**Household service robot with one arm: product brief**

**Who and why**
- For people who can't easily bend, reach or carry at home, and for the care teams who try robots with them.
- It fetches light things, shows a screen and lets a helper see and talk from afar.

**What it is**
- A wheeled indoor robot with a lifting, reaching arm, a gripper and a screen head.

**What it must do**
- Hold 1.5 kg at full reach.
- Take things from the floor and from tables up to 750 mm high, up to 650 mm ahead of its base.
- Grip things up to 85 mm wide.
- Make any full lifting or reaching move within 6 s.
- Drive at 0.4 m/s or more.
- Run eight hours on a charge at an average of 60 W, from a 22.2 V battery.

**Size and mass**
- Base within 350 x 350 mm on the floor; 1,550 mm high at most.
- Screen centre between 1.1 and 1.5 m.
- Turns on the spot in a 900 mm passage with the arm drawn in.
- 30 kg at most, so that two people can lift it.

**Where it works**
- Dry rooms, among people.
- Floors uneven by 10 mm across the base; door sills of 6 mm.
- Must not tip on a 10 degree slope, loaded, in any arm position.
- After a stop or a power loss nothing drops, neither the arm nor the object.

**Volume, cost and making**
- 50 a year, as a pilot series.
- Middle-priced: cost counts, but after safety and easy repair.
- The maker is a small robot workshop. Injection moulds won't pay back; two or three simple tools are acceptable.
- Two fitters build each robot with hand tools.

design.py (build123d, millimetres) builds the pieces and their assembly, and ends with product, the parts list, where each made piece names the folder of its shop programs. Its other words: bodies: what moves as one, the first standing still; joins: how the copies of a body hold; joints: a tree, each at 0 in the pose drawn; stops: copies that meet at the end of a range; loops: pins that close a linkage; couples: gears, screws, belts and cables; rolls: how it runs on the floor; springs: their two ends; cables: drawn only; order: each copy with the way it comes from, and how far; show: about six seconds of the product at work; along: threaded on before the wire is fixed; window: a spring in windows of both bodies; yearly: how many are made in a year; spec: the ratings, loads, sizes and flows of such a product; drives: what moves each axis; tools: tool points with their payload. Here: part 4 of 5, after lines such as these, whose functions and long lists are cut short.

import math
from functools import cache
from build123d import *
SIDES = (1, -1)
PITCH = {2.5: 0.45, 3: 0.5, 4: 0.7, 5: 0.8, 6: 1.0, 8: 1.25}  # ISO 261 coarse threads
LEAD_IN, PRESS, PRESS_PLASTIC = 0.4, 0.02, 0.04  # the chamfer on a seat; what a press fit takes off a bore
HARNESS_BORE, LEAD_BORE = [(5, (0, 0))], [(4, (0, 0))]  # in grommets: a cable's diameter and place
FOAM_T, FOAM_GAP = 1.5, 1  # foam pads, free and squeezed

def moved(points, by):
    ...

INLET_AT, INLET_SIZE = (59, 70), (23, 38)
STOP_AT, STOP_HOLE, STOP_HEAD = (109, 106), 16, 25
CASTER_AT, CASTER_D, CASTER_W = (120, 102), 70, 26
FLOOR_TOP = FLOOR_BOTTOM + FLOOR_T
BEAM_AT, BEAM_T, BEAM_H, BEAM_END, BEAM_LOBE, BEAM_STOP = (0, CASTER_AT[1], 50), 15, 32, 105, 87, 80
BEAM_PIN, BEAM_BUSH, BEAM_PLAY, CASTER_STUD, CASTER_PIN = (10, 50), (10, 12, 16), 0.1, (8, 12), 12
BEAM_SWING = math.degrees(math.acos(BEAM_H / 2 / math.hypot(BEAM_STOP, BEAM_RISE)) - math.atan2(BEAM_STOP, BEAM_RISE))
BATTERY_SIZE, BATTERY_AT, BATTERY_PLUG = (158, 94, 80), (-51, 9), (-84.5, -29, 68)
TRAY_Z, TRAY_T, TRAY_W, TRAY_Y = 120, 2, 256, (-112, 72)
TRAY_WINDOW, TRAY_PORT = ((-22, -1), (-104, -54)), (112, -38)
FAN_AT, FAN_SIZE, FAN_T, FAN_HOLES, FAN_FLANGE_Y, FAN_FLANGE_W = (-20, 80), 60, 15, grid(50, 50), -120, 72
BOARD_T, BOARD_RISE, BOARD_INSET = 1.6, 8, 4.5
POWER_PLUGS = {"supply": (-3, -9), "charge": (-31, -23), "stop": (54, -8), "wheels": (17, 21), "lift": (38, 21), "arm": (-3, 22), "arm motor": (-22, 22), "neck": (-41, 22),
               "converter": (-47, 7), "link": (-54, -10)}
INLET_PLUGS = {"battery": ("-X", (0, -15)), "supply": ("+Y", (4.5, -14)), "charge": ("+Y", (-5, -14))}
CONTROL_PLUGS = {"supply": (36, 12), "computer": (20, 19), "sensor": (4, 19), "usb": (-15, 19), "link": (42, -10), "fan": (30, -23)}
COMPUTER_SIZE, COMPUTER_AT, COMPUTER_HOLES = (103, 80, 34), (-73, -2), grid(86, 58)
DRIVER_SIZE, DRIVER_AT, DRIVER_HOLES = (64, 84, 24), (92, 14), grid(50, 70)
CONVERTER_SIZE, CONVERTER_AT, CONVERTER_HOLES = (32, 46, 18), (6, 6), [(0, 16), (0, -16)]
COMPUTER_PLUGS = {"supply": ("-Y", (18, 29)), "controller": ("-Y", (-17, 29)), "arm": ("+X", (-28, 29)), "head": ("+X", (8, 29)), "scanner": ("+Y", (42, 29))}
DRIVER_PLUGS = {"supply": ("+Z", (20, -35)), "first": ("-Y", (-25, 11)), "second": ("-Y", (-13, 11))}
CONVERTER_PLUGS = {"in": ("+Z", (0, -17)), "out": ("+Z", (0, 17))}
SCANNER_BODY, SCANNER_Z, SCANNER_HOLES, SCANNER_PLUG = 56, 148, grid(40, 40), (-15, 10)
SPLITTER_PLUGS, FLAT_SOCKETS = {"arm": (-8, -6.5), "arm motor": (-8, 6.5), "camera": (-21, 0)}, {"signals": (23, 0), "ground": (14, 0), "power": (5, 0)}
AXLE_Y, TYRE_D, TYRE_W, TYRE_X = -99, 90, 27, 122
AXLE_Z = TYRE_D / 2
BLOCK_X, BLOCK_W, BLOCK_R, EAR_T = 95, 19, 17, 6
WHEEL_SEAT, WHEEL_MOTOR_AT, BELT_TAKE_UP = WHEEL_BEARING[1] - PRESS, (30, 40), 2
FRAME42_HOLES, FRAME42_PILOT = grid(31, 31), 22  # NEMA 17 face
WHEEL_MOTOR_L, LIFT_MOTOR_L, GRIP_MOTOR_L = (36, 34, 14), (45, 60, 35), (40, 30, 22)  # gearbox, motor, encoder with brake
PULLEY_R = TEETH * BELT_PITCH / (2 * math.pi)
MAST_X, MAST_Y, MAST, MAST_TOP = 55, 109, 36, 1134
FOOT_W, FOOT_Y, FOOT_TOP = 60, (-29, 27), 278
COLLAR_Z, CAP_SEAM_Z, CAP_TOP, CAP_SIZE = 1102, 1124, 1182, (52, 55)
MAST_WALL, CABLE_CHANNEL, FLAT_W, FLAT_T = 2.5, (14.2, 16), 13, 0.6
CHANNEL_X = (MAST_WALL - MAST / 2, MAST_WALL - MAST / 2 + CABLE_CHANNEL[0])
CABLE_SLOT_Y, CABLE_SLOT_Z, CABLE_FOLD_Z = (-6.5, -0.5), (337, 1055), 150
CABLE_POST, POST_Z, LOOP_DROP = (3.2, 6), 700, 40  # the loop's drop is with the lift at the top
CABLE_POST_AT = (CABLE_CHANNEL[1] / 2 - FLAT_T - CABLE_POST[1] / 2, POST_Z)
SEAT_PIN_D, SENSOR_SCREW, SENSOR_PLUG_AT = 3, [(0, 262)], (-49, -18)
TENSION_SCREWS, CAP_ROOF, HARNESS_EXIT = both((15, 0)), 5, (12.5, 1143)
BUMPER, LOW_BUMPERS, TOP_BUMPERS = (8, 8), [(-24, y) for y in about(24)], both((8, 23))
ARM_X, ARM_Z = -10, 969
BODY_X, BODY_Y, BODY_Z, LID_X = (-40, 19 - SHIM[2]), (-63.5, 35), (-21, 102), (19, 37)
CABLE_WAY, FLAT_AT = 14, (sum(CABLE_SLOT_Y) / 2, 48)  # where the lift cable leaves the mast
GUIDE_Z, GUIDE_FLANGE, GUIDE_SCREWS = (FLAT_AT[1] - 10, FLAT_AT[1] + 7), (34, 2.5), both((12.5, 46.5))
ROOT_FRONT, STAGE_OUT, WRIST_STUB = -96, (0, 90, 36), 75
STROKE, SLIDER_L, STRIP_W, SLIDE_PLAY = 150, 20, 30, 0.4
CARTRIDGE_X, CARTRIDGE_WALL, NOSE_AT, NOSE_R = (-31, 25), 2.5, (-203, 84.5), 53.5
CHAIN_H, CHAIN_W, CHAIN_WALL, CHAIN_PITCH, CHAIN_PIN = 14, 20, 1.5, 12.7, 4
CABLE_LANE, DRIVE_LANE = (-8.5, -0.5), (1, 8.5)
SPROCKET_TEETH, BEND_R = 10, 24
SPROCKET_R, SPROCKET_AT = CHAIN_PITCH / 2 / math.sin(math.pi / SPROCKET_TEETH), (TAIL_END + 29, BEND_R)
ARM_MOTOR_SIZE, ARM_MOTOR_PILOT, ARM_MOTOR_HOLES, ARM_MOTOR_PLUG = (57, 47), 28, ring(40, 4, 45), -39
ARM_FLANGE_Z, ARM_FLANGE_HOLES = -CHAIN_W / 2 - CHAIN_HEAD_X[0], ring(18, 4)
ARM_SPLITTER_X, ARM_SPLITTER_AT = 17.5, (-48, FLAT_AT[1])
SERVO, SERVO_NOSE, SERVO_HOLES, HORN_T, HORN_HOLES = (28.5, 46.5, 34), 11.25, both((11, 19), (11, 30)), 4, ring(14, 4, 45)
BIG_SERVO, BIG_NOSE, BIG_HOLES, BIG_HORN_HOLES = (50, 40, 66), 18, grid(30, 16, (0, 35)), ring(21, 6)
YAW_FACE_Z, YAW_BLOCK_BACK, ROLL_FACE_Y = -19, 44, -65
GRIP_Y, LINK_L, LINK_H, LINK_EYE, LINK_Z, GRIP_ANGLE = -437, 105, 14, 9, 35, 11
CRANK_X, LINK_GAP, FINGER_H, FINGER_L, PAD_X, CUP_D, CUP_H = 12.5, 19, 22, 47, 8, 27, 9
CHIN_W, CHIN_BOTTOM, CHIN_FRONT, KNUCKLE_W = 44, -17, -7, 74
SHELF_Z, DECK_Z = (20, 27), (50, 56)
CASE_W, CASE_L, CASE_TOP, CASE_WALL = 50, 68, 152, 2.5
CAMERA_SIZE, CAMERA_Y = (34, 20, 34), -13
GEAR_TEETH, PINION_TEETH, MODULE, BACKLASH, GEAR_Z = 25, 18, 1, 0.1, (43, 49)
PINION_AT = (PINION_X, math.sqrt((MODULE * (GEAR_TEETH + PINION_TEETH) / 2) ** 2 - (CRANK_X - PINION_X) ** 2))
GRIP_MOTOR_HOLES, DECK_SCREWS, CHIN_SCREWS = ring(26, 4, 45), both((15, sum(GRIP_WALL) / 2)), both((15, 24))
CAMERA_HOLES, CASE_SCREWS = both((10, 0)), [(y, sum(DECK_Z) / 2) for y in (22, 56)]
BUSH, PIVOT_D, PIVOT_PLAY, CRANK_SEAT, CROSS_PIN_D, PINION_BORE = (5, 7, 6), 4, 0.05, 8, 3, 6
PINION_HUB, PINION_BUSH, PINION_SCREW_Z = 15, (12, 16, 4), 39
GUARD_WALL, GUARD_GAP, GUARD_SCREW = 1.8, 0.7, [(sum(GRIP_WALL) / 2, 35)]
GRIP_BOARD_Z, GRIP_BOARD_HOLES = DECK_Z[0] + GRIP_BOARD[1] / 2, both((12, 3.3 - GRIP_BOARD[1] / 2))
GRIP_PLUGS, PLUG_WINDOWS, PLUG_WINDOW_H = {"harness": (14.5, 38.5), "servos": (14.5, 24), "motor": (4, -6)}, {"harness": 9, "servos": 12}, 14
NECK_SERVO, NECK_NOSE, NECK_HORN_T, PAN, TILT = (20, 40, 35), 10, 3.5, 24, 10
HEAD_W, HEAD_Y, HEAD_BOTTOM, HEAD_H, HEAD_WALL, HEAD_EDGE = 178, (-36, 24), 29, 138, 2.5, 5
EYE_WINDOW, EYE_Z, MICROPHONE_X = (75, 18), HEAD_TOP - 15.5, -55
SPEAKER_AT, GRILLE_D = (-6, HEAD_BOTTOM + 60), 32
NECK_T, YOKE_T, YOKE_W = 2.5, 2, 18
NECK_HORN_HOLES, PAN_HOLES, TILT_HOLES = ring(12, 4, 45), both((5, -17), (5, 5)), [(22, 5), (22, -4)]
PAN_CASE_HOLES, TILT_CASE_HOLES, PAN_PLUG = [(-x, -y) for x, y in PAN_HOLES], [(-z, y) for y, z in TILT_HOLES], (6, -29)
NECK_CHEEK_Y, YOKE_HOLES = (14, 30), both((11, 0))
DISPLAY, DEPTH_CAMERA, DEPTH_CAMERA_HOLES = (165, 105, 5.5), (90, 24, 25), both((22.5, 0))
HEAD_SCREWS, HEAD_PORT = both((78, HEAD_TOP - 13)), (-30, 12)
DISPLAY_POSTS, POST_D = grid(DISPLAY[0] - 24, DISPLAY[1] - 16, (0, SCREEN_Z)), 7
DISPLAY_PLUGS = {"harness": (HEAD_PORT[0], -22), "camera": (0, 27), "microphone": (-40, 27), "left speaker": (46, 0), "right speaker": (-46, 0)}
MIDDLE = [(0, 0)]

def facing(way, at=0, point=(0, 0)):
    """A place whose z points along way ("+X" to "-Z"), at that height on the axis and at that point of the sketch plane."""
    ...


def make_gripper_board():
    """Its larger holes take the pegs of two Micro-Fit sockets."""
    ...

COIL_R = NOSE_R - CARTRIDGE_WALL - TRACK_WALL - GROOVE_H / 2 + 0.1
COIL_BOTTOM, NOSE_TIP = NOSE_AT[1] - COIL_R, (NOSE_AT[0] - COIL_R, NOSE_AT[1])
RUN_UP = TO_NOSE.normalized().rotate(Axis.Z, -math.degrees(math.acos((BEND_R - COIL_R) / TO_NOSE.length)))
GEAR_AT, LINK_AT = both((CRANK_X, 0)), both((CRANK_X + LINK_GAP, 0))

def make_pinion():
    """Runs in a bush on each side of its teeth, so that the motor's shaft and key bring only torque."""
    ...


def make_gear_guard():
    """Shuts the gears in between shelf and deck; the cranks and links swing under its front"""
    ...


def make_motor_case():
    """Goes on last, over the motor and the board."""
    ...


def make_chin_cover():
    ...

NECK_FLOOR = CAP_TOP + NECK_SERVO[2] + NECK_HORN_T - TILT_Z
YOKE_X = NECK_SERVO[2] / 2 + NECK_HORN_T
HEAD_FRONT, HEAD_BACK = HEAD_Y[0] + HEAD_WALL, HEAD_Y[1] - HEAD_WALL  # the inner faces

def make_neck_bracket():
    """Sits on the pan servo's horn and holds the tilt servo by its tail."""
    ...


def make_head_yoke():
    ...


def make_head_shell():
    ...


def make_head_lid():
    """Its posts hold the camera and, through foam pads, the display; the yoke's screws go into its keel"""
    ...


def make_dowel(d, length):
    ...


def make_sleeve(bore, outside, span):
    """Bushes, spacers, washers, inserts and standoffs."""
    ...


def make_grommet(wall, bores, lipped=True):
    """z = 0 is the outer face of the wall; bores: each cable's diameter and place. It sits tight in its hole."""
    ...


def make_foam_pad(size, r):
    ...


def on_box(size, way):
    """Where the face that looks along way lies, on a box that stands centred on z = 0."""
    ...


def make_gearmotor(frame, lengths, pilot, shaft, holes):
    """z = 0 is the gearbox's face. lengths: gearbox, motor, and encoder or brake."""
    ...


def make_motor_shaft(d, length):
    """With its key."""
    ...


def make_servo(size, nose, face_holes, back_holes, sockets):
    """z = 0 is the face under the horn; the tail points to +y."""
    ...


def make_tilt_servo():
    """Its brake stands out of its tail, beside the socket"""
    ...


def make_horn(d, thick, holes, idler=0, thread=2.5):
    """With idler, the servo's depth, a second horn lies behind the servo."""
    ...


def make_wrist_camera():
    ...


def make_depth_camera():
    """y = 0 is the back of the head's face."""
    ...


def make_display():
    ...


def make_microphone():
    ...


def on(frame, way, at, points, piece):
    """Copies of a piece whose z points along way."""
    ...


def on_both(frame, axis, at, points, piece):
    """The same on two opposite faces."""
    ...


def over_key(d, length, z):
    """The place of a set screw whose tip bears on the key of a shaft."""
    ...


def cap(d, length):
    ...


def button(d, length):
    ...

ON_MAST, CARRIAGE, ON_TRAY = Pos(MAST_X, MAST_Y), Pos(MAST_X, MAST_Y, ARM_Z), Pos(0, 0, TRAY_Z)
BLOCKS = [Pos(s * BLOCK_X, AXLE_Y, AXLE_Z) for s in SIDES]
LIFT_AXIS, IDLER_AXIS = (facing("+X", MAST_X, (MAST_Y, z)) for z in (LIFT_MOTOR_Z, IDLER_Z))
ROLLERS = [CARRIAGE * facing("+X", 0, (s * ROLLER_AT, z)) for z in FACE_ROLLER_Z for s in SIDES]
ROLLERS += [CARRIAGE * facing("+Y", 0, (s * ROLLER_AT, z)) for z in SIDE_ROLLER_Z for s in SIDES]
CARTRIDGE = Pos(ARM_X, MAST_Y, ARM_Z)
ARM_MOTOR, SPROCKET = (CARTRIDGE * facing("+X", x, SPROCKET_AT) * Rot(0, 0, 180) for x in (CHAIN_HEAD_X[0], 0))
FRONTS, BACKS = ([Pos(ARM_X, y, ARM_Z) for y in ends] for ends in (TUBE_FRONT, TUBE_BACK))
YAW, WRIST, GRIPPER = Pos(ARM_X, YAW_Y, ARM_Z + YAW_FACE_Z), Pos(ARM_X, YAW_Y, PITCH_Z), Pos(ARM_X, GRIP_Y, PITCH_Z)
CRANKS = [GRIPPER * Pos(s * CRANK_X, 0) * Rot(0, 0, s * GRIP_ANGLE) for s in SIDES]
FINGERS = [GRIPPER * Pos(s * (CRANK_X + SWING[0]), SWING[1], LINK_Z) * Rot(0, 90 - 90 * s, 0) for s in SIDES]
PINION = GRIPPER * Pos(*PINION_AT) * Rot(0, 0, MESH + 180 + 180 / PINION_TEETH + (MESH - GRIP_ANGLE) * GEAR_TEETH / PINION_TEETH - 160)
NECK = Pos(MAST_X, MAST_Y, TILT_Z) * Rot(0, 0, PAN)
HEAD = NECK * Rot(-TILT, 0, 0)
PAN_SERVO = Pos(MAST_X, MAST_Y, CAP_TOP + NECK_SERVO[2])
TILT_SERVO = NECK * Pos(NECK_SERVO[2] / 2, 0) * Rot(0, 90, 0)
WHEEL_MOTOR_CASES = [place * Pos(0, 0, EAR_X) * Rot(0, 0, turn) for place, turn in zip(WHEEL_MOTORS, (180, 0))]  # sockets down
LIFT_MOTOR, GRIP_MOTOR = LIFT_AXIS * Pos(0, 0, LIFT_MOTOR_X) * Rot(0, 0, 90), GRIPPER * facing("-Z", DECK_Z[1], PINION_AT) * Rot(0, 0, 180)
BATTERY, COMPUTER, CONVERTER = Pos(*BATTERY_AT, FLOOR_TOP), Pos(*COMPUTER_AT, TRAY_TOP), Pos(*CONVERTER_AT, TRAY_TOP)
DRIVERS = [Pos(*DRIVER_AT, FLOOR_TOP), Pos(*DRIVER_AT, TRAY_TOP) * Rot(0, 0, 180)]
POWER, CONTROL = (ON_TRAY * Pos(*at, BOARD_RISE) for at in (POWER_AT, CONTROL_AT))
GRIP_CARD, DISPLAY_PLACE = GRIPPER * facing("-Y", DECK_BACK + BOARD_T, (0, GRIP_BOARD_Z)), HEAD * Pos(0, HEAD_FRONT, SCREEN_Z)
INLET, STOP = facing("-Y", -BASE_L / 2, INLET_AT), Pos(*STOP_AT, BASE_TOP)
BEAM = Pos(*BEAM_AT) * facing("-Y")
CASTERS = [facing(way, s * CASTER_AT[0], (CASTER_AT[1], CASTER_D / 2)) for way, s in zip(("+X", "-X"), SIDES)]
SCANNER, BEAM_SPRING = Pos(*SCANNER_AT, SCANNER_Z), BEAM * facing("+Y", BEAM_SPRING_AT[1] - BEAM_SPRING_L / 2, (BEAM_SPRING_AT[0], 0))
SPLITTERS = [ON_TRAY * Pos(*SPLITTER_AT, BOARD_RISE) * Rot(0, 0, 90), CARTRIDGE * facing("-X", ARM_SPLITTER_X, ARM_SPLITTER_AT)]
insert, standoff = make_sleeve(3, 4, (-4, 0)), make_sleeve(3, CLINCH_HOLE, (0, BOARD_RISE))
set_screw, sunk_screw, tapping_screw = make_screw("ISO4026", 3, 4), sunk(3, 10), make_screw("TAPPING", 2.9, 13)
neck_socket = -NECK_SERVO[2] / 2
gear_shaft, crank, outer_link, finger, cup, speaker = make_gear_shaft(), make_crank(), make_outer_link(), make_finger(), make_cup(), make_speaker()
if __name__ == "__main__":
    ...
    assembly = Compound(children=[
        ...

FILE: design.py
        *[place * finger for place in FINGERS],  # Finger
        *[pin for place in FINGERS for pin in on(place, "+Z", -FINGER_H / 2, [(0, 0), (LINK_GAP, 0)], make_dowel(PIVOT_D, FINGER_H))],  # Finger pin
        *[place * facing("-X", CUP_H - PAD_X, (-FINGER_L, 0)) * insert for place in FINGERS],  # Cup insert
        *[place * facing("-X", CUP_H - PAD_X, (-FINGER_L, 0)) * cup for place in FINGERS],  # Cup
        GRIP_MOTOR * make_gearmotor(32, GRIP_MOTOR_L, 16, 6, GRIP_MOTOR_HOLES),  # Gripper motor-1
        PINION * facing("-Z", DECK_Z[1]) * make_motor_shaft(PINION_BORE, 21),  # Gripper motor shaft-1
        *on(GRIPPER, "-Z", DECK_Z[0], moved(GRIP_MOTOR_HOLES, PINION_AT) + moved(CAMERA_HOLES, (0, CAMERA_Y)), sunk_screw),  # Deck unit screw
        PINION * make_pinion(),  # Pinion-1
        PINION * over_key(PINION_BORE, 4, PINION_SCREW_Z) * set_screw,  # Pinion set screw-1
        *[GRIPPER * Pos(*PINION_AT, z) * make_sleeve(PINION_BUSH[0], PINION_BUSH[1] + PRESS_PLASTIC, (0, PINION_BUSH[2])) for z in (SHELF_Z[1] - PINION_BUSH[2], DECK_Z[0])],  # Pinion bush
        GRIPPER * make_gear_guard(),  # Gear guard-1
        *on_both(GRIPPER, "X", CHIN_W / 2 + 0.1 + GUARD_WALL, GUARD_SCREW, button(2.5, 6)),  # Guard screw
        GRIPPER * Pos(0, CAMERA_Y, DECK_Z[1]) * make_wrist_camera(),  # Wrist camera-1
        GRIPPER * make_motor_case(),  # Motor case-1
        GRIP_CARD * make_gripper_board(),  # Gripper board-1
        *on(GRIP_CARD, "-Z", 0, GRIP_BOARD_HOLES, button(2.5, 6)),  # Gripper board screw
        *on_both(GRIPPER, "X", CASE_W / 2, CASE_SCREWS, button(2.5, 6)),  # Case screw
        GRIPPER * make_chin_cover(),  # Chin cover-1
        *on(GRIPPER, "-Z", SHELF_Z[0] - 3, CHIN_SCREWS, cap(3, 8)),  # Chin screw

        PAN_SERVO * Rot(0, 0, 180) * make_servo(NECK_SERVO, NECK_NOSE, [], PAN_CASE_HOLES, [("-Y", (0, neck_socket)), ("+X", PAN_PLUG)]),  # Pan servo-1
        PAN_SERVO * Rot(0, 0, PAN) * make_horn(18, NECK_HORN_T, NECK_HORN_HOLES),  # Pan horn-1
        *on(ON_MAST, "-Z", CAP_TOP - CAP_ROOF, PAN_HOLES, button(2.5, 8)),  # Pan servo screw
        NECK * make_neck_bracket(),  # Neck bracket-1
        *on(NECK, "+Z", NECK_FLOOR + NECK_T, NECK_HORN_HOLES, button(2.5, 5)),  # Pan horn screw
        TILT_SERVO * make_tilt_servo(),  # Tilt servo-1
        HEAD * facing("+X", NECK_SERVO[2] / 2) * make_horn(18, NECK_HORN_T, NECK_HORN_HOLES, NECK_SERVO[2]),  # Tilt horn-1
        *on_both(NECK, "X", NECK_SERVO[2] / 2 + NECK_T, TILT_HOLES, button(2.5, 6)),  # Tilt servo screw
        HEAD * make_head_yoke(),  # Head yoke-1
        *on_both(HEAD, "X", YOKE_X + YOKE_T, NECK_HORN_HOLES, button(2.5, 5)),  # Tilt horn screw
        HEAD * make_head_shell(),  # Head shell-1
        HEAD * make_head_lid(),  # Head lid-1
        HEAD * facing("-Z", HEAD_BOTTOM, HEAD_PORT) * make_grommet(HEAD_WALL, HARNESS_BORE),  # Head grommet-1
        *on(HEAD, "-Y", HEAD_FRONT + DISPLAY[2] + FOAM_GAP, DISPLAY_POSTS, make_foam_pad((POST_D, POST_D), 2)),  # Display pad
        *on(HEAD, "-Z", HEAD_BOTTOM + HEAD_WALL, YOKE_HOLES, insert),  # Keel insert
        *on(HEAD, "-Z", HEAD_BOTTOM - YOKE_T, YOKE_HOLES, button(3, 8)),  # Yoke screw
        *on(HEAD, "+Y", HEAD_Y[1], HEAD_SCREWS, tapping_screw),  # Head screw
        DISPLAY_PLACE * make_display(),  # Display-1
        HEAD * Pos(0, HEAD_FRONT, EYE_Z) * make_depth_camera(),  # Depth camera-1
        *on(HEAD, "+Y", HEAD_FRONT + DEPTH_CAMERA[2] + 4, moved(DEPTH_CAMERA_HOLES, (0, EYE_Z)), cap(3, 8)),  # Depth camera screw
        *[HEAD * facing(way, x, SPEAKER_AT) * speaker for way, x in (("-X", HEAD_W / 2 - HEAD_WALL), ("+X", HEAD_WALL - HEAD_W / 2))],  # Speaker
        HEAD * facing("+Y", HEAD_FRONT, (MICROPHONE_X, EYE_Z)) * make_microphone(),  # Microphone-1
    ])


# ---------------------------------------------------------------- Product
def n(name, *numbers):
    """Copies of a piece by number."""
    return [f"{name}-{k}" for k in numbers]


def span(name, first, last):
    return n(name, *range(first, last + 1))


def one(*names):
    return [f"{name}-1" for name in names]


def xyz(frame, *point):
    return [round(v, 3) + 0.0 for v in (frame * Pos(*point)).position]


def way(frame, *vector):
    return [round(b - a, 6) + 0.0 for a, b in zip(frame.position, (frame * Pos(*vector)).position)]


def made(material, finish, *names):
    return {name: {"folder": name.lower().replace(" ", "_"), "material": material, "finish": finish} for name in names}


def standard(name, *uses, **more):
    return {use: {"bought": name, **more} for use in uses}


def unit(name, finish, grams, material="aluminium 6061-T6", threads=None):
    return {"bought": name, "finish": finish, "material": material, "grams": grams, **({"threads": threads} if threads else {})}


def tapped(d, axis, ends, points=MIDDLE, pitch=None, male=False):
    return [{"male": male, "d": d, "pitch": pitch or PITCH[d], "from": xyz(facing("+" + axis, ends[0], p), 0, 0, 0), "to": xyz(facing("+" + axis, ends[1], p), 0, 0, 0)} for p in points]


def motor(piece, name, grams, shaft_grams, holes=None):
    return {piece: unit(name, "black paint", grams, threads=holes and tapped(3, "Z", (0, -8), holes)), piece + " shaft": unit(name, "steel", shaft_grams, "steel C45")}


def servo(joint, name, grams, case_threads, horn_threads, horn_grams=8):
    return {joint + " servo": unit(name, "black paint", grams, threads=case_threads), joint + " horn": unit(name, "black paint", horn_grams, threads=horn_threads)}


def through_servo(holes, depth):
    return tapped(2.5, "Z", (0, -5), holes) + tapped(2.5, "Z", (-depth, 5 - depth), holes)


def through_horns(holes, thick, depth=0, d=2.5):
    return tapped(d, "Z", (thick, 0.3), holes) + (tapped(d, "Z", (-depth - thick, -depth - 0.3), holes) if depth else [])


def bearing(piece, name, outer_grams, inner_grams):
    return {piece: unit(name, "steel", outer_grams, "bearing steel 100Cr6"), piece + " ring": unit(name, "steel", inner_grams, "bearing steel 100Cr6")}


ALUMINIUM, SHEET, PROFILE, STEEL = "aluminium 6061-T6", "aluminium 5052-H32", "aluminium 6063-T6", "mild steel S235"
BLACK, SLATE, ORANGE, GREY = "#1b1d21 paint", "#2f3b52 paint", "#e07a2c paint", "#aebfcc paint"
DARK = {"finish": "blackened steel"}
INLET_UNIT = "snap-in power inlet with rocker switch 30 V 30 A and shrouded female XT60 charging socket"
STOP_UNIT = "latching stop button 16 mm, two normally closed contacts 30 V 3 A"
CASTER_UNIT = "double-row omni wheel 70 x 26 with ball bearings on an M8 stud, 300 N"
CHAIN_UNIT = "push chain set 600 N, 12.7 pitch, 14 x 20, 640 long, with cable lane, 10-tooth sprocket and end bracket"
ARM_UNIT = "brushless actuator 57 mm, 24 V 30 W, 4 N m, with 16:1 planetary gearbox, output bearing, encoder, and CAN driver with a switch input"

pieces = {
    **made(STEEL, "zinc steel", "Floor plate", "Ballast", "Caster beam"),
    **made("steel DC01", "zinc steel", "Battery strap"),
    **made(SHEET, "aluminium", "Tray", "Scanner bracket", "End plate"),
    **made(SHEET, "black anodised", "Neck bracket", "Head yoke", "Pitch arm", "Chain lid", "Contact plate"),
    **made("PA12", SLATE, "Front cover", "Rear cover", "Battery hatch"),
    **made("PA12", ORANGE, "Wheel cap", "Carriage cover"),
    **made("PA12", GREY, "Inner cartridge", "Outer cartridge"),
    **made("PA12", BLACK, "Head shell", "Head lid", "Motor case", "Chin cover"),
    **made("PA12", "black plastic", "Root cuff", "Second cuff", "Third cuff", "Chain anchor", "Gear guard"),
    **made("PA12", "#4a5260 plastic", "Finger"),
    **made(ALUMINIUM, "aluminium", "Drive block", "Carriage body", "Carriage lid", "Belt jaw", "Belt plate", "Wrist hub", "Pitch cap"),
    **made(ALUMINIUM, "black anodised", "Wheel hub", "Foot", "Foot clamp", "Stop collar", "Idler housing", "Yaw block", "Yaw bracket", "Roll block",
           "Gripper frame", "Gripper deck", "Crank", "Outer link", "Chain head"),
    **made(PROFILE, "black anodised", "Mast"),
    **made(PROFILE, "aluminium", "Root tube", "Second tube", "Third tube", "Wrist tube"),
    **made("steel C45", "blackened steel", "Axle", "Idler shaft"),
    **made("case-hardening steel 16MnCr5", "blackened steel", "Gear shaft", "Pinion"),
    **made("acetal (POM)", "white plastic", "Roller"),
    **made("acetal (POM)", "black plastic", "Root liner", "Liner", "Second slider", "Third slider", "Wrist slider"),
    **made("rubber NR", "black rubber", "Tyre"),
    **made("FR4", "green", "Power board", "Controller board", "Gripper board", "Splitter"),
    **made(STEEL, "zinc steel", "Counterweight"),
    **made("spring steel", "steel", "Beam spring"),
    **made(ALUMINIUM, "aluminium", "Roller spacer"),
    **made("PA12", "black plastic", "Cable guide"),
    # The screws of the drives, the wrist and the neck, and all set screws, go in with threadlocker.
    **standard("ISO7380 M2.5x5", "Pan horn screw", "Tilt horn screw", **DARK),
    **standard("ISO7380 M2.5x6", "Tilt servo screw", "Scanner screw", "Yaw block screw", "End plate screw", "Pitch servo screw", "Case screw", "Guard screw",
               "Gripper board screw", **DARK),
    **standard("ISO7380 M2.5x8", "Pan servo screw"),
    **standard("ISO7380 M2.5x12", "Sensor screw", **DARK),
    **standard("ISO7380 M3x6", "Bracket screw", "Seam screw", "Hatch screw", "Board screw", "Unit screw", "Cartridge mount screw"),
    **standard("ISO7380 M3x8", "Tray screw", "Carriage cover screw", "Pitch arm screw", "Yoke screw", "Chain lid screw", **DARK),
    **standard("ISO7380 M3x10", "Cable guide screw"),
    **standard("ISO7380 M3x12", "Base cover screw", "Driver screw", "Collar screw", "Housing screw", **DARK),
    **standard("ISO7380 M3x20", "Fan screw"),
    **standard("ISO7380 M4x8", "Strap screw", "Post top screw"),
    **standard("ISO7380 M4x16", "Post foot screw"),
    **standard("ISO7380 M5x16", "Drive block screw", "Ballast screw"),
    **standard("ISO7380 M6x20", "Foot screw"),
    **standard("ISO4762 M2.5x12", "Servo screw", **DARK),
    **standard("ISO4762 M2.5x25", "Hub screw"),
    **standard("ISO4762 M3x8", "Chin screw", "Depth camera screw", **DARK),
    **standard("ISO4762 M3x12", "Wheel motor screw", "Jaw screw", "Deck screw", "Sprocket screw"),
    **standard("ISO4762 M3x12", "Rear cover screw", **DARK),
    **standard("ISO4762 M4x14", "Lift motor screw"),
    **standard("ISO4762 M4x20", "Lid screw"),
    **standard("ISO4762 M5x16", "Clamp screw", **DARK),
    **standard("ISO4762 M6x65", "Counterweight screw"),
    **standard("ISO10642 M3x8", "Pitch horn screw", "Chain head screw", "Contact plate screw"),
    **standard("ISO10642 M3x10", "Arm motor screw", "Deck unit screw", "Root screw"),
    **standard("ISO10642 M3x12", "Belt plate screw"),
    **standard("ISO10642 M3x20", "Cable post screw", **DARK),
    **standard("ISO4026 M3x4", "Pinion set screw", "Pulley set screw"),
    **standard("ISO4026 M3x5", "Roller set screw"),
    **standard("ISO4026 M3x6", "Cuff screw", **DARK),
    **standard("ISO4026 M4x5", "Lift set screw"),
    **standard("TAPPING 2.9x6.5", "Splitter screw", **DARK),
    **standard("TAPPING 2.9x13", "Chain bracket screw", "Cartridge screw", "Head screw", **DARK),
    **standard("INSERT M3x3", "Cuff insert"),
    **standard("INSERT M3x4", "Cover insert", "Seam insert", "Hatch insert", "Cup insert", "Keel insert"),
    **standard("STANDOFF M3x8", "Standoff"),
    **standard("CLINCH M3", "Fan nut", "Bracket nut"),
    **standard("MAGNET 6x3", "Home magnet"),
    **standard("ISO2338 3x14", "Cross pin"),
    **standard("ISO2338 3x16", "Seat pin"),
    **standard("ISO2338 4x22", "Finger pin"),
    **standard("ISO2338 4x36", "Link pin"),
    **standard("ISO2338 10x50", "Beam pin"),
    **standard("FOOT 8x8", "Bumper"),
    **standard("BEARING 688", "Idler bearing", "Idler bearing ring"),
    **standard("BEARING 6804", "Wrist bearing", "Wrist bearing ring"),
    **bearing("Wheel bearing", "flanged ball bearing F6001-2RS 12 x 28 x 8", 16, 7),
    **bearing("Roller bearing", "flanged ball bearing F686-ZZ 6 x 13 x 5", 2, 1),
    "Wheel screw": unit("button head screw ISO 7380 M5 x 12 with locking patch", "steel", 2.6, "bolt steel 23MnB4", tapped(5, "Z", (0, -12), male=True)),
    "Tension screw": unit("cap screw ISO 4762 M4 x 30 with locking patch", "blackened steel", 3.6, "bolt steel 23MnB4", tapped(4, "Z", (0, -30), male=True)),
    "Roller pin": unit("hardened and ground dowel pin 6 g6 x 50", "steel", 11, "bearing steel 100Cr6"),
    "Rear roller pin": unit("hardened and ground dowel pin 6 g6 x 65", "steel", 14.3, "bearing steel 100Cr6"),
    "Roller washer": unit("shim washer 6 x 8 x 0.4", "steel", 0.07, STEEL),
    "Cable post": unit("nylon spacer 3.2 x 6 x 14", "white plastic", 0.3, "PA6"),
    "Bearing spacer": unit("spacer sleeve 12 x 16 x 6", "steel", 4, STEEL),
    "Idler sleeve": unit("spacer sleeve 8 x 10 x 3.5", "steel", 0.7, STEEL),
    "Wheel washer": unit("wide washer DIN 9021 M5", "zinc steel", 1.5, STEEL),
    "Key": unit("parallel key DIN 6885 A 4 x 4 x 28", "steel", 3.4, "steel C45"),
    "Bush": unit("polymer sleeve bearing 5 x 7 x 6", "grey plastic", 0.2, "acetal (POM)"),
    "Pinion bush": unit("polymer sleeve bearing 12 x 16 x 4", "grey plastic", 0.5, "acetal (POM)"),
    "Beam bush": unit("oiled bronze sleeve bearing 10 x 12 x 16", "bronze", 4, "bronze"),
    "Lid shim": unit("peelable shim washer 4 x 8 x 0.5, in leaves of 0.05", "steel", 0.15, STEEL),
    **{name: unit(f"split grommet for a 14 mm hole, {kind}", "black rubber", 0.8, "rubber") for name, kind in (
        ("Tray grommet", "2 mm wall, one cable"), ("Head grommet", "2.5 mm wall, one cable"), ("Cartridge grommet", "2.5 mm wall, one lead"),
        ("Cap grommet", "push-in, two cables"))},
    "Battery pad": unit("self-adhesive foam pad 30 x 20 x 1.5", "black rubber", 0.2, "foam"),
    "Display pad": unit("self-adhesive foam pad 7 x 7 x 1.5", "black rubber", 0.02, "foam"),
    "Contact pad": unit("self-adhesive contact pad 80 x 100 x 25, live over its whole face, normally closed, opens after 5 mm and gives 10 more", "black rubber", 120, "foam"),
    "Tray post": unit("hexagon spacer M4 x 90", "aluminium", 12, threads=tapped(4, "Z", (0, 10)) + tapped(4, "Z", (TRAY_Z - FLOOR_TOP, TRAY_Z - FLOOR_TOP - 10))),

    "Axle pulley": unit("timing pulley HTD 5M, 20 teeth, for 9 mm, bore 12 with keyway", "aluminium", 20),
    "Motor pulley": unit("timing pulley HTD 5M, 20 teeth, for 9 mm, bore 8 with keyway", "aluminium", 25, threads=tapped(3, "X", (9, 5.4), [(0, -9)])),
    "Lift pulley": unit("timing pulley HTD 5M, 20 teeth, for 15 mm, bore 12 with keyway", "aluminium", 36, threads=tapped(4, "X", (12, 7.8), [(0, -12.5)])),
    "Idler pulley": unit("timing idler HTD 5M, 20 teeth, for 15 mm, bore 16", "aluminium", 25),
    "Wheel belt": unit("timing belt HTD 200-5M-9", "black rubber", 7, "rubber"),
    "Lift belt": unit("steel-cord timing belt HTD 5M-15, 2185 long", "black rubber", 135, "rubber"),
    "Push chain": unit(CHAIN_UNIT, "black plastic", 130, "PA6-GF30"),
    "Sprocket": unit(CHAIN_UNIT, "aluminium", 48),
    "Chain bracket": unit(CHAIN_UNIT, "black plastic", 6, "PA6-GF30"),
    **motor("Wheel motor", "brushless motor 42 mm, 24 V 50 W, with 20:1 planetary gearbox and encoder", 680, 14, FRAME42_HOLES),
    **motor("Lift motor", "brushless motor 57 mm, 24 V 100 W, with 10:1 planetary gearbox, encoder and power-off brake", 1650, 38),
    "Arm motor": unit(ARM_UNIT, "black paint", 290, threads=tapped(3, "Z", (0, -6), ARM_MOTOR_HOLES)),
    "Arm motor flange": unit(ARM_UNIT, "steel", 45, "steel C45", tapped(3, "Z", (ARM_FLANGE_Z, ARM_FLANGE_Z - 8), ARM_FLANGE_HOLES)),
    **motor("Gripper motor", "DC motor 32 mm, 24 V 12 W, with 231:1 planetary gearbox, encoder and power-off brake", 310, 6, GRIP_MOTOR_HOLES),
    **servo("Wrist", "RS-485 bus servo, 24 V, 353:1, 4.5 N m, 12-bit absolute encoder", 90, tapped(2.5, "Z", (0, -5), SERVO_HOLES), through_horns(HORN_HOLES, HORN_T)),
    **servo("Roll", "RS-485 bus servo, 24 V, 353:1, 4.5 N m, with power-off brake and 12-bit absolute encoder", 115, tapped(2.5, "Z", (0, -5), SERVO_HOLES), through_horns(HORN_HOLES, HORN_T)),
    **servo("Pitch", "RS-485 bus servo, 24 V 20 W, 300:1, 6.5 N m rated, 15 peak, with a ball bearing at each horn, power-off brake and 12-bit absolute encoder", 310,
            through_servo(BIG_HOLES, BIG_SERVO[0]), through_horns(BIG_HORN_HOLES, HORN_T, BIG_SERVO[0], 3), 20),
    **servo("Pan", "RS-485 bus servo, 24 V, 275:1, 2 N m, absolute encoder", 55, tapped(2.5, "Z", (-NECK_SERVO[2], 5 - NECK_SERVO[2]), PAN_CASE_HOLES),
            through_horns(NECK_HORN_HOLES, NECK_HORN_T)),
    **servo("Tilt", "RS-485 bus servo with idler horn, 24 V, 275:1, 2 N m, with power-off brake on its own driver and absolute encoder", 70, through_servo(TILT_CASE_HOLES, NECK_SERVO[2]),
            through_horns(NECK_HORN_HOLES, NECK_HORN_T, NECK_SERVO[2])),
    "Caster axle": unit(CASTER_UNIT, "zinc steel", 33, STEEL, tapped(CASTER_STUD[0], "Z", (BEAM_END - CASTER_AT[0], BEAM_END - CASTER_AT[0] - CASTER_STUD[1]), male=True)),
    "Caster wheel": unit(CASTER_UNIT, "black plastic", 115, "PA6"),
    "Battery": unit("lithium-ion battery 22.2 V 24 Ah, six cells in series, with protection board, thermistor and 30 A fuse", "blue plastic", 2400, "ABS"),
    "Motor driver": unit("two-axis brushless servo driver 24 V, 2 x 15 A, CAN, with brake output; unpowered, it shorts the windings", "black anodised", 220, threads=tapped(3, "Z", (0, 6), DRIVER_HOLES)),
    "Computer": unit("embedded graphics computer with wireless module, 12 V 25 W", "black anodised", 420, threads=tapped(3, "Z", (0, 6), COMPUTER_HOLES)),
    "Converter": unit("DC converter 24 V to 12 V 6 A", "aluminium", 55, threads=tapped(3, "Z", (0, 6), CONVERTER_HOLES)),
    "Fan": unit("fan 60 x 15, 12 V 1.5 W", "black plastic", 40, "PBT-GF30"),
    "Laser scanner": unit("360 degree laser scanner 5 V 1.5 W", "black plastic", 115, "PC", tapped(2.5, "Z", (0, 5), SCANNER_HOLES)),
    "Home sensor": unit("Hall switch 8 x 8, 12 V, 5 mT", "black plastic", 8, "PBT-GF30"),
    "Power inlet": unit(INLET_UNIT, "black plastic", 18, "PA6"),
    "Main switch rocker": unit(INLET_UNIT, "#b0203a plastic", 1, "PC"),
    "Stop switch": unit(STOP_UNIT, "black plastic", 12, "PA6", tapped(STOP_HOLE, "Z", (0, -12), pitch=1, male=True)),
    "Stop button": unit(STOP_UNIT, "#c0201e plastic", 6, "PA6"),
    "Stop switch nut": unit("panel nut M16 x 1", "nickel", 4, "brass C360", tapped(STOP_HOLE, "Z", (0, -4), pitch=1)),
    "Cup": unit("silicone suction cup 27 mm with M3 stud", "#7d8794 plastic", 4, "silicone", tapped(3, "Z", (0, -5), male=True)),
    "Wrist camera": unit("short-range USB stereo camera 5 V 1.5 W", "black anodised", 45, threads=tapped(3, "Z", (0, 5), CAMERA_HOLES)),
    "Depth camera": unit("USB depth camera 90 x 25, 5 V 2 W", "#3a3f47 paint", 72, threads=tapped(3, "Y", (DEPTH_CAMERA[2], DEPTH_CAMERA[2] - 5), DEPTH_CAMERA_HOLES)),
    "Display": unit("7 inch touch display with USB hub and audio amplifier, USB-C, 5 V 4 W", "#12123a plastic", 230, "glass"),
    "Speaker": unit("speaker 32 mm, 4 ohm 2 W", "black plastic", 14, "ABS"),
    "Microphone": unit("microphone capsule 10 mm", "black plastic", 1),
}

WHEELS, SIDE_NAMES = ("left wheel", "right wheel"), ("left", "right")
TUBE_NAMES, CUFF_NAMES = one("Root tube", "Second tube", "Third tube", "Wrist tube"), one("Root cuff", "Second cuff", "Third cuff", "Yaw block")
LINER_NAMES = [span("Root liner", 1, 4), span("Liner", 1, 4), span("Liner", 5, 8)]
SLIDER_NAMES = [span(name, 1, 4) for name in ("Second slider", "Third slider", "Wrist slider")]
bodies = {
    "base": one("Floor plate"),
    "lift pulley": one("Lift motor shaft", "Lift pulley", "Lift set screw"),
    "idler": one("Idler pulley") + n("Idler bearing", 1, 2),
    "caster beam": one("Caster beam", "Beam bush") + n("Caster axle", 1, 2),
    "carriage": one("Carriage body", "Home magnet", "Carriage lid", "Belt jaw", "Belt plate", "Carriage cover", "Arm motor", "Chain head", "Chain lid", "Contact plate", "Contact pad", "Inner cartridge", "Outer cartridge",
                    "Cartridge grommet", "Cable guide", "Push chain", "Root tube", "Root cuff") + n("Splitter", 2)
    + [copy for name in ("Cable guide screw", "Rear roller pin", "Belt plate screw", "Cuff screw", "Cuff insert") for copy in n(name, 1, 2)]
    + [copy for name in ("Lid screw", "Lid shim", "Roller set screw", "Jaw screw", "Carriage cover screw", "Arm motor screw", "Chain head screw", "Chain lid screw",
                         "Cartridge mount screw", "Cartridge screw", "Splitter screw", "Contact plate screw", "Root liner") for copy in span(name, 1, 4)]
    + span("Roller bearing ring", 1, 16) + span("Roller washer", 1, 16) + span("Roller spacer", 1, 8) + span("Roller pin", 1, 6) + span("Root screw", 1, 6),
    **{f"roller {k}": n("Roller", k) + n("Roller bearing", 2 * k - 1, 2 * k) for k in range(1, 9)},
    "sprocket": one("Arm motor flange", "Sprocket") + span("Sprocket screw", 1, 4),
    "second tube": one("Second tube", "Second cuff") + span("Second slider", 1, 4) + span("Liner", 1, 4) + n("Cuff screw", 3, 4) + n("Cuff insert", 3, 4),
    "third tube": one("Third tube", "Third cuff") + span("Third slider", 1, 4) + span("Liner", 5, 8) + n("Cuff screw", 5, 6) + n("Cuff insert", 5, 6),
    "wrist tube": one("Wrist tube", "Chain anchor", "Chain bracket", "Yaw block", "Wrist servo") + span("Wrist slider", 1, 4) + n("Chain bracket screw", 1, 2)
    + span("Yaw block screw", 1, 6) + one("End plate") + n("End plate screw", 1, 2) + span("Servo screw", 1, 4) + n("Wrist bearing", 1, 2),
    "yaw link": one("Wrist horn", "Wrist hub", "Yaw bracket", "Pitch servo") + n("Wrist bearing ring", 1, 2) + span("Hub screw", 1, 4) + span("Pitch servo screw", 1, 8),
    "pitch link": one("Pitch horn", "Roll block") + n("Pitch arm", 1, 2) + n("Pitch cap", 1, 2) + span("Pitch horn screw", 1, 12) + span("Pitch arm screw", 1, 8)
    + one("Roll servo") + span("Servo screw", 5, 8) + n("Wrist bearing", 3, 4),
    "gripper": one("Gripper frame", "Gripper deck", "Gripper motor", "Wrist camera", "Motor case", "Gripper board", "Chin cover", "Roll horn") + n("Gripper board screw", 1, 2) + n("Wrist hub", 2)
    + n("Wrist bearing ring", 3, 4) + span("Hub screw", 5, 8) + n("Deck screw", 1, 2) + span("Bush", 1, 4) + n("Link pin", 1, 2) + span("Deck unit screw", 1, 6)
    + span("Case screw", 1, 4) + n("Chin screw", 1, 2) + n("Pinion bush", 1, 2) + one("Gear guard") + n("Guard screw", 1, 2),
    "pinion": one("Gripper motor shaft", "Pinion", "Pinion set screw"),
    "neck": one("Pan horn", "Neck bracket", "Tilt servo") + span("Pan horn screw", 1, 4) + span("Tilt servo screw", 1, 4),
    "head": one("Tilt horn", "Head yoke", "Head shell", "Head lid", "Head grommet", "Display", "Depth camera", "Microphone") + span("Tilt horn screw", 1, 8) + span("Display pad", 1, 4)
    + [copy for name in ("Keel insert", "Yoke screw", "Head screw", "Depth camera screw", "Speaker") for copy in n(name, 1, 2)],
}
for k, (wheel, side) in enumerate(zip(WHEELS, SIDE_NAMES), 1):
    bodies[wheel] = [f"{name}-{k}" for name in ("Axle", "Key", "Bearing spacer", "Axle pulley", "Wheel hub", "Tyre", "Wheel washer", "Wheel screw", "Wheel cap")]
    bodies[wheel] += n("Wheel bearing ring", 2 * k - 1, 2 * k)
    bodies[wheel + " motor"] = [f"{name}-{k}" for name in ("Wheel motor shaft", "Motor pulley", "Pulley set screw")]
    bodies[side + " crank"] = [f"{name}-{k}" for name in ("Gear shaft", "Crank", "Cross pin")] + n("Finger pin", 2 * k - 1)
    bodies[side + " link"] = n("Outer link", k) + n("Finger pin", 2 * k)
    bodies[side + " caster"] = n("Caster wheel", k)
    bodies[side + " finger"] = [f"{name}-{k}" for name in ("Finger", "Cup insert", "Cup")]


def joined(how, copies, to):
    return [[copy, to, how] for copy in copies]


joins = [
    *joined("press", span("Cover insert", 1, 4) + n("Seam insert", 1, 3) + n("Hatch insert", 1, 2), "Front cover-1"),
    *joined("press", n("Cover insert", 5, 6) + n("Seam insert", 2, 4), "Rear cover-1"),
    *joined("press", span("Standoff", 1, 12) + span("Fan nut", 1, 4) + n("Bracket nut", 1, 2), "Tray-1"),
    *joined("press", n("Seat pin", 1, 2), "Foot-1"),
    ["Beam pin-1", "Ballast-1", "press"], ["Beam pin-1", "Ballast-2", "press"], ["Beam bush-1", "Caster beam-1", "press"],
    *joined("press", n("Idler bearing", 1, 2), "Idler pulley-1"),
    *joined("press", n("Idler bearing ring", 1, 2), "Idler shaft-1"),
    *joined("press", n("Roller pin", 1, 2, 4, 6), "Carriage body-1"),
    *joined("press", n("Roller pin", 3, 5), "Carriage lid-1"),
    *[[f"Roller bearing-{k}", f"Roller-{(k + 1) // 2}", "press"] for k in range(1, 17)],
    *joined("press", n("Wrist bearing", 1, 2), "Yaw block-1"),
    *joined("press", n("Wrist bearing", 3, 4), "Roll block-1"),
    *joined("press", n("Bush", 1, 2) + n("Pinion bush", 1) + n("Link pin", 1, 2), "Gripper frame-1"),
    *joined("press", n("Bush", 3, 4) + n("Pinion bush", 2), "Gripper deck-1"),
    *joined("press", n("Keel insert", 1, 2), "Head lid-1"),
    *joined("glue", n("Speaker", 1, 2) + one("Microphone"), "Head shell-1"),
    *joined("glue", span("Display pad", 1, 4), "Head lid-1"),
    ["Battery pad-1", "Battery strap-1", "glue"], ["Battery pad-2", "Battery hatch-1", "glue"],
    ["Home magnet-1", "Carriage body-1", "glue"],
    ["Contact pad-1", "Contact plate-1", "glue"],
    *[[f"{name} grommet-1", f"{wall}-1", "press"]
      for name, wall in (("Tray", "Tray"), ("Cap", "Idler housing"), ("Cartridge", "Outer cartridge"), ("Head", "Head shell"))],
    ["Power inlet-1", "Front cover-1", "snap"], ["Mast-1", "Foot clamp-1", "clamp"],
    *joined("glue", n("Bumper", 1, 2), "Foot-1"), *joined("glue", n("Bumper", 3, 4), "Stop collar-1"),
]
for k in range(3):
    joins += joined("press", SLIDER_NAMES[k], TUBE_NAMES[k + 1])
    joins += joined("press", n("Cuff insert", 2 * k + 1, 2 * k + 2), CUFF_NAMES[k])
for k in (1, 2):
    pair = (2 * k - 1, 2 * k)
    joins += joined("press", n("Wheel bearing", *pair), f"Drive block-{k}") + joined("press", n("Wrist bearing ring", *pair), f"Wrist hub-{k}")
    joins += joined("press", n("Cross pin", k) + n("Finger pin", pair[0]), f"Crank-{k}") + joined("press", n("Finger pin", pair[1]), f"Outer link-{k}")
    joins += joined("press", n("Cup insert", k), f"Finger-{k}")
    joins += [[f"Tyre-{k}", f"Wheel hub-{k}", "glue"], [f"Wheel cap-{k}", f"Wheel hub-{k}", "snap"]]


def joint(name, kind, parent, frame, axis, limits=None, moves=None, **more):
    return {"name": name, "type": kind, "on": parent, "moves": moves or name, "at": xyz(frame, 0, 0, 0), "axis": way(frame, *axis), **({"range": list(limits)} if limits else {}), **more}


X, Z, FORWARD, BACK, DOWN, LEFT = (1, 0, 0), (0, 0, 1), (0, -1, 0), (0, 1, 0), (0, 0, -1), (-1, 0, 0)
LIFT_RANGE = (FOOT_TOP + BUMPER[1] - ARM_Z - BODY_Z[0], COLLAR_Z - BUMPER[1] - ARM_Z - BODY_Z[1])
GRIP_RANGE = [round(math.degrees(math.asin((gap / 2 + PAD_X - CRANK_X) / LINK_L)) - GRIP_ANGLE, 2) for gap in (0, 100)]
STAGES, STAGE_JOINTS = ("carriage", "second tube", "third tube", "wrist tube"), [f"arm stage {k}" for k in (1, 2, 3)]
joints = [
    *[joint(wheel, "hinge", "base", Pos(s * BLOCK_X, AXLE_Y, AXLE_Z), X) for wheel, s in zip(WHEELS, SIDES)],
    *[joint(wheel + " motor", "hinge", "base", place * Pos(0, *WHEEL_MOTOR_AT), X) for wheel, place in zip(WHEELS, BLOCKS)],
    joint("caster beam", "hinge", "base", BEAM, Z, (-BEAM_SWING, BEAM_SWING), holds_by="load"),
    *[joint(side + " caster", "hinge", "caster beam", Pos(place.position), X) for side, place in zip(SIDE_NAMES, CASTERS)],
    joint("lift", "slide", "base", CARRIAGE, Z, LIFT_RANGE, "carriage"),
    joint("lift pulley", "hinge", "base", LIFT_AXIS, Z),
    joint("idler", "hinge", "base", IDLER_AXIS, Z),
    *[joint(f"roller {k}", "hinge", "carriage", place, Z) for k, place in enumerate(ROLLERS, 1)],
    *[joint(STAGE_JOINTS[k], "slide", STAGES[k], FRONTS[k], FORWARD, (-out, STROKE - out), STAGES[k + 1]) for k, out in enumerate(STAGE_OUT)],
    joint("sprocket", "hinge", "carriage", SPROCKET, Z),
    joint("wrist yaw", "hinge", "wrist tube", YAW, Z, (-120, 120), "yaw link"),
    joint("wrist pitch", "hinge", "yaw link", WRIST, LEFT, (-100, 15), "pitch link"),
    joint("wrist roll", "hinge", "pitch link", WRIST * Pos(0, ROLL_FACE_Y), FORWARD, (-170, 170), "gripper"),
    joint("grip", "hinge", "gripper", CRANKS[0] * Pos(0, 0, LINK_Z), Z, GRIP_RANGE, "left crank"),
    joint("right crank", "hinge", "gripper", CRANKS[1] * Pos(0, 0, LINK_Z), Z),
    joint("pinion", "hinge", "gripper", PINION * Pos(0, 0, GEAR_Z[0]), Z),
    *[joint(side + " link", "hinge", "gripper", GRIPPER * Pos(*at, LINK_Z), Z) for side, at in zip(SIDE_NAMES, LINK_AT)],
    *[joint(side + " finger", "hinge", side + " crank", Pos(place.position), Z) for side, place in zip(SIDE_NAMES, FINGERS)],
    joint("head pan", "hinge", "base", PAN_SERVO, Z, (-120 - PAN, 120 - PAN), "neck"),
    joint("head tilt", "hinge", "neck", NECK, LEFT, (-60 - TILT, 20 - TILT), "head"),
]

PER_MM = 180 / math.pi  # degrees for each millimetre, at a radius of 1
couples = [
    *[{"follows": wheel + " motor", "drive": wheel, "between": [f"Motor pulley-{k}", f"Axle pulley-{k}"], "belt": f"Wheel belt-{k}"} for k, wheel in enumerate(WHEELS, 1)],
    {"follows": "lift pulley", "drive": "lift", "ratio": PER_MM / PULLEY_R, "between": ["Lift pulley-1", "Belt jaw-1"], "belt": "Lift belt-1"},
    {"follows": "idler", "drive": "lift pulley", "between": ["Idler pulley-1", "Lift pulley-1"], "belt": "Lift belt-1"},
    *[{"follows": f"roller {k}", "drive": "lift", "between": [f"Roller-{k}", "Mast-1"], "friction": True} for k in range(1, 9)],
    # The sprocket turns for the sum of the three stages; here it follows the last, which the chain is pinned to
    {"follows": "sprocket", "drive": STAGE_JOINTS[2], "ratio": -360 / (SPROCKET_TEETH * CHAIN_PITCH), "between": ["Sprocket-1", "Chain bracket-1"], "belt": "Push chain-1"},
    {"follows": "right crank", "drive": "grip", "ratio": -1, "between": ["Gear shaft-2", "Gear shaft-1"]},
    {"follows": "pinion", "drive": "grip", "ratio": -GEAR_TEETH / PINION_TEETH, "between": ["Pinion-1", "Gear shaft-1"]},
]

stops = [{"joint": "lift", "at": at, "between": ["Carriage body-1", bumper]} for at, bumper in zip(LIFT_RANGE, n("Bumper", 1, 3))]
stops += [{"joint": "caster beam", "at": s * BEAM_SWING, "between": ["Caster beam-1", "Floor plate-1"]} for s in SIDES]
for k, (stage, out) in enumerate(zip(STAGE_JOINTS, STAGE_OUT)):
    stops += [{"joint": stage, "at": -out, "between": [CUFF_NAMES[k + 1], CUFF_NAMES[k]]},
              {"joint": stage, "at": STROKE - out, "between": [SLIDER_NAMES[k][2], LINER_NAMES[k][0]]}]


def drive(name, by, rated, peak, speed, brake=False):
    return {"joint": name, "by": by, "rated": rated, "peak": peak, "speed": speed, "brake": brake}


drives = [
    *[drive(wheel, [f"Wheel motor-{k}", f"Wheel motor shaft-{k}"], 2.5, 6, 640) for k, wheel in enumerate(WHEELS, 1)],
    # The controller stops the lift when its current jumps, as it does on a hand under the carriage or over it.
    drive("lift", one("Lift motor", "Lift motor shaft"), 170, 400, 150, True),
    # 4 N m on the sprocket's 20.5 mm, less a tenth. At full reach the payload asks 115 N of friction; the driver limits the peak.
    # The chain moves the last tube through all 450 mm and takes the middle tubes along at their stops, so the one drive stands at the last stage.
    drive(STAGE_JOINTS[2], one("Arm motor", "Arm motor flange"), 175, 300, 150),
    drive("wrist yaw", one("Wrist servo", "Wrist horn"), 1.5, 4.5, 90),
    # With the gripper level the payload asks 5.5 N m.
    drive("wrist pitch", one("Pitch servo", "Pitch horn"), 6.5, 15, 90, True),
    # With the gripper on its side the payload asks 1.1 N m.
    drive("wrist roll", one("Roll servo", "Roll horn"), 1.5, 4.5, 120, True),
    drive("grip", one("Gripper motor", "Gripper motor shaft"), 5.3, 8, 28, True),
    drive("head pan", one("Pan servo", "Pan horn"), 0.7, 2, 90),
    drive("head tilt", one("Tilt servo", "Tilt horn"), 0.7, 2, 60, True),
]


# ---------------------------------------------------------------- Cables
def cable(d, *legs, finish="black rubber", jacket=0):
    """legs: a body and the corners that it carries. Each corner is rounded to 3.4 diameters, its own or its jacket's, or to a fourth number."""
    corners = [(leg[0], Vector(*point[:3]), point[3] if len(point) > 3 else 3.4 * max(d, jacket)) for leg in legs for point in leg[1:]]
    ways = [(b[1] - a[1]).normalized() for a, b in zip(corners, corners[1:])]
    points = [(*corners[0][:2], ways[0])]
    for (body, at, radius), before, after in zip(corners[1:], ways, ways[1:]):
        reach = max(radius * math.tan(math.radians(before.get_angle(after)) / 2), 2)
        points += [(body, at - before * reach, before), (body, at + after * reach, after)]
    points.append((*corners[-1][:2], ways[-1]))
    points = [point for point, following in zip(points, points[1:]) if (following[1] - point[1]).length > 1] + points[-1:]
    return {"d": d, "finish": finish, "through": [[body, [round(v, 2) for v in at], [round(v, 4) for v in along]] for body, at, along in points]}


def twin(body, points, apart):
    """A red and a black lead, side by side along the vector apart."""
    return [cable(1.2, (body, *[tuple(Vector(point) + Vector(apart) * s) for point in points]), finish=f"{colour} rubber") for s, colour in zip(SIDES, ("red", "black"))]


def plug(face, out):
    """From the floor of a socket straight out."""
    return [xyz(face, 0, 0, 0), xyz(face, 0, 0, out)]


def on_board(board, at, top):
    """From a board's upright plug to the height top."""
    return plug(board * Pos(*at, BOARD_T), top - board.position.Z - BOARD_T)


def on_unit(place, size, socket_at, out):
    return plug(place * facing(socket_at[0], on_box(size, socket_at[0]) + (1.5 if socket_at[0][0] == "+" else -1.5), socket_at[1]), out)


def on_motor(place, frame, lengths, out):
    return plug(place * facing("+Y", (frame - 3) / 2, (0, lengths[2] / 2 - sum(lengths))), out)


def power(name, top):
    return on_board(POWER, POWER_PLUGS[name], top)


def control(name, top):
    return on_board(CONTROL, CONTROL_PLUGS[name], top)


def computer(name, out):
    return on_unit(COMPUTER, COMPUTER_SIZE, COMPUTER_PLUGS[name], out)


def driver_plug(k, name, out):
    return on_unit(DRIVERS[k], DRIVER_SIZE, DRIVER_PLUGS[name], out)


def converter(name, out):
    return on_unit(CONVERTER, CONVERTER_SIZE, CONVERTER_PLUGS[name], out)


def display(name, out):
    return plug(DISPLAY_PLACE * facing("+Y", DISPLAY[2] + 9.5, DISPLAY_PLUGS[name]), out)


def within(frame, *points):
    return [(*xyz(frame, *point[:3]), *point[3:]) for point in points]


def into(points):
    return points[::-1]


def splitter_plug(k, name, out):
    return plug(SPLITTERS[k] * Pos(*SPLITTER_PLUGS[name], BOARD_T), out)


def flat_socket(k, out):
    """From the mouth of a splitter's first flat socket straight out."""
    return plug(SPLITTERS[k] * facing("+X", FLAT_SOCKETS["signals"][0] + 2, (0, BOARD_T + 1)), out)


def grip_plug(name, out):
    return plug(GRIP_CARD * facing("+X", GRIP_PLUGS[name][0], (GRIP_PLUGS[name][1], BOARD_T + 4)), out)


def inlet(name, out):
    way, point = INLET_PLUGS[name]
    return plug(INLET * facing(way, {"-X": 5.5 - INLET_SIZE[0] / 2, "+Y": INLET_SIZE[1] / 2 - 5.5}[way], point), out)


def corner(centre, r, a, b):
    """Where two tangents of a bend of the chain's cable lane meet; a and b point from its centre to where they touch."""
    return (LANE_X, *tuple(Vector(centre) + (Vector(a) + Vector(b)) * r / (1 + Vector(a).dot(Vector(b))))[:2], r)


PASSAGE_X, LID_ROOM_X, LANE_X = MAST_X + HARNESS_EXIT[0], -20, sum(CABLE_LANE) / 2
FLAT_X, FLAT_Y, FLAT_SIDE_X = sum(CHANNEL_X) / 2, (CABLE_CHANNEL[1] - FLAT_T) / 2, 1.25 - MAST / 2
POST_R, LOOP_R, LOOP_Z = (CABLE_POST[1] + FLAT_T) / 2, FLAT_Y - FLAT_T / 2, POST_Z - LOOP_DROP - LIFT_RANGE[1] / 2
IN_CHAIN = [corner(NOSE_AT, COIL_R, (0, -1), (-1, 0)), corner(NOSE_AT, COIL_R, (-1, 0), RUN_UP),
            corner(SPROCKET_AT, BEND_R, RUN_UP, (1, 0)), corner(SPROCKET_AT, BEND_R, (1, 0), (0, -1))]
# The arm's harness: a free loop in the cartridge's lid, then the chain's cable lane, and a loop under the wrist.
ARM_HARNESS = [("carriage", *within(CARTRIDGE, (LID_ROOM_X, -95, 112), (LID_ROOM_X, -145, COIL_BOTTOM), (LANE_X, -190, COIL_BOTTOM), *IN_CHAIN)),
               ("wrist tube", *within(YAW, (LANE_X, 120, 19), (-2, 40, 19), (-2, 40, -30))),
               ("yaw link", *within(WRIST, (14, 58, -62, 22), (28, -44, -52, 28))), ("pitch link", *within(WRIST, (38, -62, 0), (40, -52, 50))),
               ("gripper", *within(GRIPPER, (52, 36, 95)))]
# Battery rail: 22.2 V, 25.2 when charged, 25 A fuse, from the battery through the main switch to the power board. Behind a 5 A fuse it feeds the converter and the stop circuit.
# Charging: 25.2 V 4 A, with the main switch on, from the socket through a 5 A fuse and a blocking diode to the battery rail; without a charger the socket is dead.
#   The controller senses the charger and keeps the drives off.
# Drive rail: the battery's volts, 20 A peak, behind the power board's relay. Each branch has its fuse: wheels 6.3 A, lift 6.3 A, arm 5 A, arm motor 2.5 A, neck 1.25 A;
#   on the gripper board, wrist servos 4 A. All brakes shut without this rail.
# Brakes: the lift's has its driver's output, and the head tilt's is worked by its servo's own driver. Those of gripper, wrist pitch and wrist roll each have a MOSFET on the gripper board, which is off until that board's processor
#   has the motor holding. The grip's brake is shut as soon as the fingers press, and the motor then rests: the brake carries the object.
# Lift cable: three high-flex flat cables of 12 cores at 1 mm, 0.9 A a core, without plugs; their bare ends latch into the sockets of a splitter on the tray and one in the cartridge.
#   One has 8 cores for the arm and 4 for its motor, one is their ground, and a shielded one has CAN, RS-485 and USB.
# Plugs at the power board and the splitters: the arm motor's leads (CAN) have Nano-Fit plugs, the arm's and the neck's (RS-485) Micro-Fit; neither goes into the other's socket.
# Stop: the button, or the controller, cuts the relay's coil. After the button a capacitor holds the relay for half a second, in which the controller brakes all drives to rest.
# 12 V rail: 6 A, from the converter to the controller board, and on to the computer, the fan and the home sensor. 5 V comes from the computer's USB.
#   Wheel motors and encoders: lower driver, on CAN; one cable to each motor.    Lift motor, encoder and brake: upper driver, on CAN; one cable.
#   Arm motor and encoder: its own driver, on CAN; the lift cable.              Gripper motor, encoder and brake: the gripper board, on RS-485; the lift cable and the arm's harness.
#   Wrist servos and their brakes: one chain of leads from the gripper board.   Neck servos: RS-485, in a chain from the power board.
#   Stop button: one contact in the relay's coil, one to the controller's input. Home sensor and fan: the controller board's input and output.
#   Scanner, and display with the head's camera, speakers and microphone: the computer's USB.
#   Wrist camera: USB with its own ground, through the lift cable's shielded layer and a shielded lead in the arm's harness; it passes no sliding contact.
cables = [
    # From behind the hatch to the main switch; it is tied to the tray's edge.
    cable(6, ("base", *plug(BATTERY * facing("-Y", BATTERY_PLUG[1] + 4, BATTERY_PLUG[::2]), 25), (-128, -133, 114.5), (26, -133, 114.5), *into(inlet("battery", 27)))),
    cable(6, ("base", *inlet("supply", 82.5), *into(power("supply", 166)))),  # main switch to power board
    cable(4, ("base", *inlet("charge", 71.5), *into(power("charge", 155)))),  # charging socket to power board
    cable(3, ("base", *plug(STOP * facing("-Z", -32), 11), (136, 90, 133), (136, -30, 133), (136, -62, 154), *into(power("stop", 154)))),  # stop button
    cable(5, ("base", *power("wheels", 160), (*TRAY_PORT, 160), (*TRAY_PORT, 106), *into(driver_plug(0, "supply", 22)))),  # wheels' driver
    cable(5, ("base", *power("lift", 167), *into(driver_plug(1, "supply", 19.5)))),  # lift's driver
    *[cable(5, ("base", *on_motor(case, 42, WHEEL_MOTOR_L, 24.5), *bends, *into(driver_plug(0, name, out))))  # wheel motors
      for case, name, bends, out in zip(WHEEL_MOTOR_CASES, ("first", "second"), ([], [(15, -80, 41)]), (39.5, 50.5))],
    cable(5, ("base", *driver_plug(1, "second", 21), (92, 78.5, 66), (56, 64.5, 66), (-92.5, 63, 66), *into(on_motor(LIFT_MOTOR, 57, LIFT_MOTOR_L, 19)))),  # lift motor
    cable(4, ("base", *power("converter", 157), *into(converter("in", 15.5)))),
    cable(4, ("base", *converter("out", 21.5), *into(control("supply", 163)))),
    cable(4, ("base", *control("computer", 151), computer("supply", 0)[0])),
    cable(3, ("base", *control("usb", 151), computer("controller", 0)[0])),
    cable(4, ("base", *control("link", 155), *into(power("link", 155)))),  # CAN, RS-485, and the signals of stop, relay and charger
    cable(3, ("base", *computer("arm", 14), (0, -42, 147), (24, -42, 147), *into(splitter_plug(0, "camera", 16)))),  # USB for the wrist's camera
    cable(3, ("base", *computer("scanner", 38), plug(SCANNER * facing("+X", SCANNER_BODY / 2 + 1.5, SCANNER_PLUG), 0)[0])),
    *twin("base", [*plug(Pos(FAN_AT[0], FAN_FLANGE_Y - FAN_T / 2, FAN_AT[1] + FAN_SIZE / 2), 38), *into(control("fan", 148))], (0.7, 0.7, 0)),
    cable(2.5, ("base", *within(ON_MAST, (-34, 0, 252), (-34, 0, 244), *[(*SENSOR_PLUG_AT, z) for z in (236, 210)], (-33, -8, 196), (-33, -8, 168)), *into(control("sensor", 168)))),  # home sensor
    cable(7, ("base", *within(ON_MAST, *[(*SENSOR_PLUG_AT, z) for z in (230, 216)])), finish="white plastic"),  # the plug in its lead
    cable(4, ("base", *power("arm motor", 156), *into(splitter_plug(0, "arm motor", 26)))),
    cable(5, ("base", *power("arm", 157), *into(splitter_plug(0, "arm", 27)))),
    # The lift cable: past the belt on edge, folded up into the mast, over the post, round its loop and up into the guide, where it is folded again.
    # The loop rolls half as far as the carriage goes; it is drawn standing still
    cable(FLAT_T, ("base", *flat_socket(0, 10), *within(ON_MAST, (FLAT_SIDE_X, -36, CABLE_FOLD_Z), (FLAT_SIDE_X, FLAT_Y, CABLE_FOLD_Z), (FLAT_X, FLAT_Y, CABLE_FOLD_Z),
                   *[(FLAT_X, CABLE_POST_AT[0] + s * POST_R, POST_Z + POST_R, POST_R) for s in SIDES], (FLAT_X, CABLE_POST_AT[0] - POST_R, POST_Z - 8), (FLAT_X, FLAT_Y - FLAT_T, POST_Z - 32),
                   *[(FLAT_X, y, LOOP_Z - LOOP_R, LOOP_R) for y in (FLAT_Y - FLAT_T, -FLAT_Y)])),
          ("carriage", *within(CARRIAGE, (FLAT_X, -FLAT_Y, GUIDE_Z[0] - 20), (FLAT_X, FLAT_AT[0], GUIDE_Z[0] - 3), (FLAT_X, *FLAT_AT)), *into(flat_socket(1, FLAT_AT[0] - ARM_SPLITTER_AT[0] - FLAT_SOCKETS["signals"][0] - 2))),
          finish="white plastic"),
    cable(4, ("carriage", *splitter_plug(1, "arm motor", 71), *into(plug(ARM_MOTOR * facing("+X", ARM_MOTOR_SIZE[0] / 2 + 1.5, (0, ARM_MOTOR_PLUG)), 18)))),  # arm motor
